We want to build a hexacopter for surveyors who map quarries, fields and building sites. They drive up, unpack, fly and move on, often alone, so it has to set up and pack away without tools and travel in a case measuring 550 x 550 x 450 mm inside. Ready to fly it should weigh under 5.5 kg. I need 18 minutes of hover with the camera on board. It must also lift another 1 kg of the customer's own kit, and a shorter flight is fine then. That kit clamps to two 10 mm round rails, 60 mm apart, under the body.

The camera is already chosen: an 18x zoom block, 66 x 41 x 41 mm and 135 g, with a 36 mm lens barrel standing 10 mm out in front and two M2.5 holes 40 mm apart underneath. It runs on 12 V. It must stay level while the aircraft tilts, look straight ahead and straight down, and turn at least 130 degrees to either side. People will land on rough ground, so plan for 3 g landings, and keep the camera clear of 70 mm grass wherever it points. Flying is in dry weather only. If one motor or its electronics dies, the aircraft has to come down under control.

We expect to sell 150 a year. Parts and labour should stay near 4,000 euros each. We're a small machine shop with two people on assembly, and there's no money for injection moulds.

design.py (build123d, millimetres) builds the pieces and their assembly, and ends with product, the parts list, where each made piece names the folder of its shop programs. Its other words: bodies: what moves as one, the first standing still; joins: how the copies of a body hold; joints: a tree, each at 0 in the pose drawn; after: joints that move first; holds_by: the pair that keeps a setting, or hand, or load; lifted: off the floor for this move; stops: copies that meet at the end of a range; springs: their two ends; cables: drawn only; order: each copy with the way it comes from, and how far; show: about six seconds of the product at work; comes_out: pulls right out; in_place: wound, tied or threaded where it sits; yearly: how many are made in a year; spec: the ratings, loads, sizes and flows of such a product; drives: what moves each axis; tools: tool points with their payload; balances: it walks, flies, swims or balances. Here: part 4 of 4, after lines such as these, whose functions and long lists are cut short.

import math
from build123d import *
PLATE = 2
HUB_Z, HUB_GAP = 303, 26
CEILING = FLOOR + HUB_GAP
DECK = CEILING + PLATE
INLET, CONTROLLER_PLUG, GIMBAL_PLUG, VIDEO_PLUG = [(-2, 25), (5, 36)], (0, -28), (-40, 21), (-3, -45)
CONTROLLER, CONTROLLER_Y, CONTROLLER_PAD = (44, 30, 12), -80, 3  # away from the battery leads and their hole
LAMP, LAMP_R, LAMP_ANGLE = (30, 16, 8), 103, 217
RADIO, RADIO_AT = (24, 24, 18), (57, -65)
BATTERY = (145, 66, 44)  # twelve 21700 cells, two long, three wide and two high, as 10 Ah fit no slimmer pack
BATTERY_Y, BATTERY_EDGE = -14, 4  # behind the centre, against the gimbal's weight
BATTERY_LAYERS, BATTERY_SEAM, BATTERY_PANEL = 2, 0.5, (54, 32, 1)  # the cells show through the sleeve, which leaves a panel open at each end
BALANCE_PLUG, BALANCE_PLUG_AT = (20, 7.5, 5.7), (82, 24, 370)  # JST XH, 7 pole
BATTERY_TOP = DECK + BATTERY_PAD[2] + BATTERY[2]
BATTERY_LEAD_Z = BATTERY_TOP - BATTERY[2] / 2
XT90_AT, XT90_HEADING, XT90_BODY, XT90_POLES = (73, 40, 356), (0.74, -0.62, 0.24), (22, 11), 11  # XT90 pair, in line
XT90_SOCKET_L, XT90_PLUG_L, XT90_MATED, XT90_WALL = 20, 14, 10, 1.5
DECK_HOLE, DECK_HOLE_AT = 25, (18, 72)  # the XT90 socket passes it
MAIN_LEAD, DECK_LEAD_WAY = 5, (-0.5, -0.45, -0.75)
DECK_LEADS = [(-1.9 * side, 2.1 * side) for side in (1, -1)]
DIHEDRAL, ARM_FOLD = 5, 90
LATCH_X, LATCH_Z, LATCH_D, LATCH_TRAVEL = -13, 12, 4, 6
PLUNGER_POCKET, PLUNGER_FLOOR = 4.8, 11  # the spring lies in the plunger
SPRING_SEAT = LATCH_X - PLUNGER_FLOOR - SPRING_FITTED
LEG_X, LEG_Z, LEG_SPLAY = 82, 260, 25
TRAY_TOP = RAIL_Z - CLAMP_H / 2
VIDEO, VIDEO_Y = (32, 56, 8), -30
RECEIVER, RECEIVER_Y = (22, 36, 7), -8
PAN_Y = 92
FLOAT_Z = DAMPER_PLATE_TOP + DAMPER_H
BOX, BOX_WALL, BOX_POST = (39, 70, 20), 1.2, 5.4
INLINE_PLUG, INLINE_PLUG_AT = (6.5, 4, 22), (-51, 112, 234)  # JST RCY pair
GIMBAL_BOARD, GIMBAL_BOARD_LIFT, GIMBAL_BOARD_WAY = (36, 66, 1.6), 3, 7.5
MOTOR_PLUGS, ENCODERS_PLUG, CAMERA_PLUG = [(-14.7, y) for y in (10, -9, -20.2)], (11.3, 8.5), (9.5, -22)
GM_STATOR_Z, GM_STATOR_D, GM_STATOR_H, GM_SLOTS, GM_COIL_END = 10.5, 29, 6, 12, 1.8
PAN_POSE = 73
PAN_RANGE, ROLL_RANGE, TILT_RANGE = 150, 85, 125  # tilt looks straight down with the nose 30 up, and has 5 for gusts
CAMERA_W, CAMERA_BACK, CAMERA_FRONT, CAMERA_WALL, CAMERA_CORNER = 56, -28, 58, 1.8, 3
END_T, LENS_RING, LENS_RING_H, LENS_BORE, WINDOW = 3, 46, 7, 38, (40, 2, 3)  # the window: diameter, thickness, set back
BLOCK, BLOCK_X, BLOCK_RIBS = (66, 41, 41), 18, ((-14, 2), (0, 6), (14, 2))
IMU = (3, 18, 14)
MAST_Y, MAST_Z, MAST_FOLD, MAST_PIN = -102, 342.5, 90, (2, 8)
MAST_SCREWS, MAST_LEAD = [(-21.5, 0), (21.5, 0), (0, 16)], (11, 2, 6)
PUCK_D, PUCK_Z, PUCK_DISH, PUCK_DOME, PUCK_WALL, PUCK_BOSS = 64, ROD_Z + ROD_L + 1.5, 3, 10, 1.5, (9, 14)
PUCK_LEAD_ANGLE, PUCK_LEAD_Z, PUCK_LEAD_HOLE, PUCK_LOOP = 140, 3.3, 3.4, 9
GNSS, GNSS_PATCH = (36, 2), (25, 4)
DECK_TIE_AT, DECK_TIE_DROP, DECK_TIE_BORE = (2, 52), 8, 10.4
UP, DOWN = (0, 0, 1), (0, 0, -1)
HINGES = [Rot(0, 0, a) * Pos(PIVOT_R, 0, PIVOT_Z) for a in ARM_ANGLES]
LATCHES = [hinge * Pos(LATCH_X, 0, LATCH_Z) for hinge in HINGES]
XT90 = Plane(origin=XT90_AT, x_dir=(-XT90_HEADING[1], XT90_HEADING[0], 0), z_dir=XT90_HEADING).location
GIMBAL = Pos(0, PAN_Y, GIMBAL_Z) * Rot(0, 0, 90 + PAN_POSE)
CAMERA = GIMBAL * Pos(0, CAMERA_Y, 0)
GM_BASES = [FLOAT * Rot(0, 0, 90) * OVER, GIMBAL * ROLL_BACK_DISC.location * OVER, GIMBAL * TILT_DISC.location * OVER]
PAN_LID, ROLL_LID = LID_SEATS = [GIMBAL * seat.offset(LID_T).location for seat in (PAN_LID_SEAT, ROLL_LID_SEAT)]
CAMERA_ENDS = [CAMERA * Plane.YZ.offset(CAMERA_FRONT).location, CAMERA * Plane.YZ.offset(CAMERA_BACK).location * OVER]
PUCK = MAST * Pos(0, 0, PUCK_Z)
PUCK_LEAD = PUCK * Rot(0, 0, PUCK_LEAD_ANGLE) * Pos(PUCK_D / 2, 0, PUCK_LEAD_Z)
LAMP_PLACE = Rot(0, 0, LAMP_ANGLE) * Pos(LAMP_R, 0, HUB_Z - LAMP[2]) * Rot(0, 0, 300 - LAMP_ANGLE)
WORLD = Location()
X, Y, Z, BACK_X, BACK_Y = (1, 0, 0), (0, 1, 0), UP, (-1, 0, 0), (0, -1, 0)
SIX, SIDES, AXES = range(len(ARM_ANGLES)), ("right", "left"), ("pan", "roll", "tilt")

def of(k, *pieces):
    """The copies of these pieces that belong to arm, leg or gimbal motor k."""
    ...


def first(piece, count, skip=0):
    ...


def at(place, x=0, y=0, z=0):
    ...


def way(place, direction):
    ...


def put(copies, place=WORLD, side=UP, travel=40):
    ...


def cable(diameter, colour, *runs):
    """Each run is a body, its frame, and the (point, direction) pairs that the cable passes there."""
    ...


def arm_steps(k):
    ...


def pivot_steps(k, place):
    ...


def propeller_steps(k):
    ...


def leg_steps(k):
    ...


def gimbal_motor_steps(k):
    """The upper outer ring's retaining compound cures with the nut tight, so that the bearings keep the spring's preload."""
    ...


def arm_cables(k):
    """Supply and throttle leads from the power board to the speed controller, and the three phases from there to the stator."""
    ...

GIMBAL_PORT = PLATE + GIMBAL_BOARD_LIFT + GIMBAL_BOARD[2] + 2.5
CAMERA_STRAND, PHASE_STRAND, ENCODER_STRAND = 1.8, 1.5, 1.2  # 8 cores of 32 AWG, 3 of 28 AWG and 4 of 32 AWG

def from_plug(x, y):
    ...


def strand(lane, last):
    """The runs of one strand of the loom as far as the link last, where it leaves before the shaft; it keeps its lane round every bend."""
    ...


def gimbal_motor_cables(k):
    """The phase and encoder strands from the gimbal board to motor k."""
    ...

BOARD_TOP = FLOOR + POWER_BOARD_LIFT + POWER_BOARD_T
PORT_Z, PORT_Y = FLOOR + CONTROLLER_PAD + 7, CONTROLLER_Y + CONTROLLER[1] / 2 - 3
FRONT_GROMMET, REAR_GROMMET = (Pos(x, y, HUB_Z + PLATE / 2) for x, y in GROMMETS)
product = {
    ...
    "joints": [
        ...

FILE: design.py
        {"name": "gimbal tilt", "type": "hinge", "on": "roll frame", "moves": "camera", "at": at(GM_BASES[2], z=GM_STATOR_Z), "axis": way(GIMBAL, Y),
         "range": [-TILT_RANGE, TILT_RANGE]},
    ],
    "stops": [
        *[{"joint": f"latch {k + 1}", "at": end, "between": of(k, "Latch pin", "Hinge base")} for k in SIX for end in (0, LATCH_TRAVEL)],
        *[{"joint": f"arm fold {k + 1}", "at": end, "between": of(k, "Arm socket", "Hinge base")} for k in SIX for end in (0, ARM_FOLD)],
        *[{"joint": f"{side} leg fold", "at": end, "between": of(k, "Leg socket", "Leg bracket")} for k, side in enumerate(SIDES) for end in (0, LEG_SPLAY)],
        *[{"joint": "mast fold", "at": end, "between": ["Mast stem-1", "Mast foot-1"]} for end in (0, MAST_FOLD)],
    ],
    "springs": [{"copy": f"Latch spring-{k + 1}", "from": ["frame", at(HINGES[k], SPRING_SEAT, 0, LATCH_Z)],
                 "to": [f"latch {k + 1}", at(LATCHES[k], -PLUNGER_FLOOR)]} for k in SIX],
    "drives": [
        *[{"joint": f"rotor {k + 1}", "by": of(k, "Motor stator", "Rotor magnets"), "rated": 0.4, "peak": 0.65, "speed": 36000} for k in SIX],
        # A 29 x 6 stator gives 0.03 N m for the root of a watt: 4 W lasting, 11 W at most.
        *[{"joint": f"gimbal {axis}", "by": of(k, "Gimbal stator", "Gimbal rotor magnets"), "rated": 0.06, "peak": 0.1, "speed": 90} for k, axis in enumerate(AXES)],
    ],
    "tools": [
        {"on": "Camera front-1", "at": at(CAMERA_ENDS[0], LENS_RING / 2 - 1, 0, END_T + LENS_RING_H), "payload_kg": 0},
        {"on": "Radio tray-1", "at": [0, 0, TRAY_TOP], "payload_kg": 1},  # on the rails, besides the gimbal
    ],
    # Rails. 21.6 V: battery, 10 AWG leads, XT90 plug (the isolator) and shunt; then for each arm its own 30 A fuse, an XT30 plug and a 16 AWG pair.
    # A motor takes 13.4 A at full thrust (83 A in all). Its controller is set to 22 A in the phases, the peak torque, and to 19.5 A from the pack (120 A in all).
    # A flight pack has no cut-off of its own: the flight controller reads its voltage and current, and lands at 19.5 V, or higher with payload.
    # 12 V, 5 A: fused converter on the power board, to the gimbal board (red lead, 3 A at most) and the video transmitter (teal lead, 0.33 A).
    # 5 V, 3 A: fused converter on the power board, to the flight controller, which feeds GNSS module, lamp, telemetry radio and receiver.
    # Lift motors 1 to 6: a sensorless speed controller in each mount, three 16 AWG phase leads; throttle from the flight controller through the power board.
    # Gimbal motors and encoders, camera and IMU: drivers and inputs on the gimbal board, one loom through the three hollow shafts and the arms' channels.
    # It is threaded from the board before the lids go on; its far plugs have four poles at most and are under 5 across, so they pass the 6 mm bores.
    # Stop: the radio's motor-stop command or the failsafe cuts all throttles; pulling the XT90 plug cuts the supply.
    "cables": [
        *[lead for k in SIX for lead in arm_cables(k)],
        *[cable(MAIN_LEAD, colour, ("frame", XT90, ((side * XT90_POLES / 2, 0, XT90_PLUG_L), UP)),
                ("frame", WORLD, ((97 + 4 * side, 10 - side, 362), BACK_Y), ((BATTERY[0] / 2 - BATTERY_PANEL[2], BATTERY_Y - 4 - 4 * side, BATTERY_LEAD_Z), BACK_X)))
          for colour, side in (("red", 1), ("black", -1))],
        cable(3, "red", ("frame", WORLD, ((BATTERY[0] / 2 - BATTERY_PANEL[2], BATTERY_Y + 8, BATTERY_TOP - 10), X)),
              ("frame", Pos(*BALANCE_PLUG_AT), ((0, -BALANCE_PLUG[1] / 2, BALANCE_PLUG[2] / 2), Y))),
        *[cable(MAIN_LEAD, colour, ("frame", XT90, ((side * XT90_POLES / 2, 0, -XT90_SOCKET_L), DOWN)),
                ("frame", Pos(*DECK_HOLE_AT, CEILING + PLATE / 2), ((17, 2 + 3 * side, 12), (-1, 0.1, -0.35)), ((*hole, 0), DECK_LEAD_WAY)),
                ("frame", WORLD, ((DECK_TIE_AT[0] - MAIN_LEAD / 2 * side, DECK_TIE_AT[1], CEILING - DECK_TIE_DROP), BACK_Y), ((*pad, BOARD_TOP), (0, -0.4, -1))))
          for colour, side, hole, pad in zip(("red", "black"), (1, -1), DECK_LEADS, INLET)],
        cable(3, "grey", ("frame", WORLD, ((*CONTROLLER_PLUG, BOARD_TOP + 4), UP), ((-3, -40, 325), BACK_Y), ((-7, PORT_Y, PORT_Z), BACK_Y))),
        cable(3, "white", ("mast", PUCK_LEAD, (((GNSS[0] - PUCK_D) / 2 + 1, 0, 0), X), ((0, 0, 0), X), ((PUCK_LOOP, 0, -PUCK_LOOP - 1), DOWN),
                           ((-3, 0, -22), (-1, 0, -0.2)))),
        cable(3, "black", ("mast", PUCK_LEAD, ((-3, 0, -22), (-1, 0, -0.2))), ("mast", PUCK, ((0, 4, -40), DOWN), ((4, 2, -85), DOWN)),
              ("frame", WORLD, *[((MAST_LEAD[0], MAST_Y + MAST_LEAD[1], z), DOWN) for z in (DECK, CEILING - 6)], ((21, -100, 316), X), ((31, -90, PORT_Z), Y),
               ((CONTROLLER[0] / 2 - 3, CONTROLLER_Y, PORT_Z), BACK_X))),
        *[cable(2, colour, ("frame", WORLD, ((x, PORT_Y, PORT_Z + 1), Y)), ("frame", REAR_GROMMET, *[((*lane, z), DOWN) for z in (3, -3)]), ("frame", WORLD, *end))
          for colour, x, lane, end in (
              ("black", 2, (-1.4, -1.6), [((-6, -57, 295), BACK_X), ((-42, -57, 297), BACK_X), ((-62, -53, 299), BACK_X),
                                          (at(LAMP_PLACE, 0, LAMP[1] / 2, 4), (-0.8, -0.5, 0))]),
              ("white", 13, (1.8, 0.9), [((18, -48, 293), (1, 0.7, 0)), ((44, -42, 294), X),
                                         ((RADIO_AT[0], RADIO_AT[1] + RADIO[1] / 2 - 3, HUB_Z - RADIO[2] / 2), BACK_Y)]),
              ("black", 8, (1.2, -1.6), [((12, -40, 274), (0, 1, -0.3)), ((14, 20, 266), (0, 1, -0.3)), ((7, 31, 257), (-0.6, 0, -1)),
                                         ((0, RECEIVER_Y + RECEIVER[1] / 2 - 3, TRAY_TOP - PLATE - RECEIVER[2] / 2), BACK_Y)]))],
        cable(3, "#1f8f8a", ("frame", WORLD, ((VIDEO_PLUG[0], VIDEO_PLUG[1] + 4, BOARD_TOP + 3), BACK_Y)), ("frame", REAR_GROMMET, *[((-1.3, 1.3, z), DOWN) for z in (2, -3)]),
              ("frame", WORLD, ((8, -72, 276), DOWN), ((2, VIDEO_Y - VIDEO[1] / 2, TRAY_TOP + 5), Y))),
        cable(2.4, "red", ("frame", WORLD, ((*GIMBAL_PLUG, BOARD_TOP + 3), (-1, 0.55, 0)), ((-47, 35, 320), (0.4, 1, 0.3)), ((-31, 54, 324), (0.5, 1, 0)),
                           ((-25.5, 82, 320), (0, 1, -0.3))), ("frame", FRONT_GROMMET, ((-1.5, 0, 1), DOWN)),
              ("frame", WORLD, ((-42, 108, 282), (-0.6, 0.4, -1))), ("frame", Pos(*INLINE_PLUG_AT), ((0, 0, INLINE_PLUG[2]), DOWN))),
        cable(2.4, "black", ("frame", WORLD, (INLINE_PLUG_AT, DOWN), ((-36, 130, 222), (1, 1, 0)), ((-10, 149, 245), (0.4, 0.1, 1)),
                             ((-4, PAN_Y + BOX[1] / 2 + 5, FLOAT_Z + GIMBAL_PORT), BACK_Y), ((-4, PAN_Y + GIMBAL_BOARD[1] / 2, FLOAT_Z + GIMBAL_PORT), BACK_Y))),
        cable(2, "black", ("frame", WORLD, ((-14, PORT_Y, PORT_Z), Y), ((-14, -35, 326), Y), ((-16, 40, 326), Y), ((-21, 82, 319), (0, 1, -0.3))),
              ("frame", FRONT_GROMMET, ((1.5, 0, 1), DOWN)),
              ("frame", WORLD, ((-12, 116, 286), (0.5, 1, -0.3)), ((4, 140, 270), DOWN), ((4, PAN_Y + GIMBAL_BOARD[1] / 2, FLOAT_Z + GIMBAL_PORT), BACK_Y))),
        cable(2, "#d8b02a", ("frame", WORLD, ((0, PAN_Y - GIMBAL_BOARD[1] / 2, FLOAT_Z + GIMBAL_PORT), BACK_Y), ((-8, 30, 270), BACK_Y),
                             ((0, VIDEO_Y + VIDEO[1] / 2 - 3, TRAY_TOP + VIDEO[2] / 2), BACK_Y))),
        cable(CAMERA_STRAND, "black", from_plug(*CAMERA_PLUG), *strand(0, "camera")),
        cable(1.2, "grey", ("camera", CAMERA, ((BLOCK_X - BLOCK[0] / 2, 0, 0), BACK_X), ((CAMERA_BACK + IMU[0], 0, 0), BACK_X))),
        *[lead for k in range(3) for lead in gimbal_motor_cables(k)],
    ],
    "order": [
        put("Bottom plate-1"), put(first("Grommet", 2)),
        *[step for k in SIX for step in (*arm_steps(k), put(f"@hinge {k + 1}"))],
        put(first("Bottom screw", 16), side=DOWN), put(first("Leg bracket", 2), side=DOWN), put(first("Bracket screw", 8), side=DOWN),
        put(first("Long standoff", 4), side=DOWN), put(first("Standoff screw", 4)),
        {"group": "power board", "steps": [put("Power board-1"), put(first("Arm outlet", 6))]},
        put(first("Power board spacer", 4)), put("@power board"), put(first("Power board screw", 4)), put(first("Power board nut", 4), side=DOWN),
        put("Controller pad-1"), put("Flight controller-1"), put("Status lamp-1", side=DOWN), put("Telemetry radio-1", side=DOWN),
        put(first("Side wall", 6)),
        *[step for k in SIX for step in (put(f"@arm {k + 1}", HINGES[k], X), put(of(k, "Lead roller"), side=DOWN, travel=25), *pivot_steps(k, HINGES[k]),
                                         put(of(k, "Arm plug"), HINGES[k], X, 10))],
        {"group": "puck", "steps": [put("Puck base-1"), put("GNSS module-1"), put("Puck dome-1"), put(first("Puck screw", 3), side=DOWN)]},
        {"group": "deck", "steps": [  # mast and straps go on while the plate's underside is open
            put("Top plate-1"), put("Deck grommet-1"), put("Deck cable tie-1", side=DOWN),
            put("Mast foot-1", side=DOWN), put(first("Mast screw", 3)), put("Mast grommet-1"), put("Battery pad-1"),
            put("Mast stem-1"), put("Mast pin-1", side=X, travel=10), put("Mast collar-1"), put("Mast rod-1"), put("@puck"),
            {"put": ["Short strap-1", "Long strap-1"], "in_place": "threaded"}]},
        put("@deck"), put(first("Top screw", 24)),
        *[{"group": f"{side} rail", "steps": [
            put(f"Payload rail-{n + 1}"), *[put(f"Rail clamp-{2 * n + c}", side=Y, travel=170) for c in (1, 2, 5, 6)],
            put(first("Clamp screw", 2, 2 * n)), put(first("Short standoff", 2, 2 * n), side=DOWN)]} for n, side in enumerate(("left", "right"))],
        put("@left rail", side=DOWN), put("@right rail", side=DOWN),
        {"group": "tray", "steps": [put("Radio tray-1"), put("Video transmitter-1"), put("Radio receiver-1", side=DOWN)]},
        put("@tray", side=DOWN), put(first("Tray screw", 4), side=DOWN),
        *[step for k in range(3) for step in gimbal_motor_steps(k)],
        {"group": "camera", "steps": [
            put("Camera housing-1"), put("@tilt motor", GIMBAL, Y), put(first("Tilt screw", 4), GIMBAL, BACK_Y, 65), put("Camera block-1", GIMBAL, X, 90),
            put(first("Block screw", 2), side=DOWN), put("Earth screw-1", GIMBAL, Y),
            put("Camera front-1", GIMBAL, X), put(of(0, "Camera screw"), GIMBAL, X), put("Lens window-1", GIMBAL, X),
            {"group": "camera back", "steps": [put("Camera back-1"), put("Camera IMU-1", GIMBAL, X)]},
            put("@camera back", GIMBAL, BACK_X), put(of(1, "Camera screw"), GIMBAL, BACK_X)]},
        {"group": "roll frame", "steps": [
            put("Roll arm-1"), put("@roll motor", GIMBAL, BACK_X), put(of(1, "Bell screw"), GIMBAL, X), put("@camera", GIMBAL, BACK_Y),
            put("Roll arm lid-1", ROLL_LID), put(of(1, "Motor cap screw"), GIMBAL, Y), put(of(1, "Lid screw"), ROLL_LID)]},
        {"group": "gimbal", "steps": [
            put("Floating plate-1"), put("@pan motor", side=DOWN), put(first("Pan motor screw", 4)), put(first("Gimbal board spacer", 4)),
            put("Gimbal board-1"), put("Gimbal cover-1"), put(first("Gimbal cover screw", 4), side=DOWN), put(first("Damper", 4), side=DOWN),
            put("Damper plate-1", side=DOWN), put("Pan arm-1", side=DOWN), put(of(0, "Bell screw"), side=DOWN),
            put("@roll frame", GIMBAL, X, 100), put("Pan arm lid-1", GIMBAL, BACK_X, 70), put(of(0, "Motor cap screw"), GIMBAL, BACK_X),
            put(of(0, "Lid screw"), PAN_LID, travel=10)]},
        put("@gimbal", side=DOWN, travel=60), put(first("Damper plate screw", 4), side=DOWN, travel=10), put("Gimbal power plug-1", side=BACK_X),
        *[step for k in range(2) for step in leg_steps(k)],
        put("Battery-1", side=X, travel=100), put("Balance plug-1"),
        put("Battery socket-1"), put("Battery plug-1", XT90, UP, 15),
        *[step for k in SIX for step in propeller_steps(k)],
    ],
    "show": [
        {"move": {**{f"rotor {k + 1}": (1 if k % 2 else -1) * 720 * (n + 1) for k in SIX}, "gimbal pan": pan, "gimbal roll": roll, "gimbal tilt": tilt},
         "seconds": 1.5, "steady": True}
        for n, (pan, roll, tilt) in enumerate(((-PAN_POSE, 0, 30), (-PAN_POSE, 25, 90), (-160, -25, 45), (0, 0, 0)))
    ],
    "spec": {
        "grams": 4800,
        "volts": 21.6, "watts": 570, "run_hours": 0.3, "use": "outdoor", "rpm": 6000,
    },
}
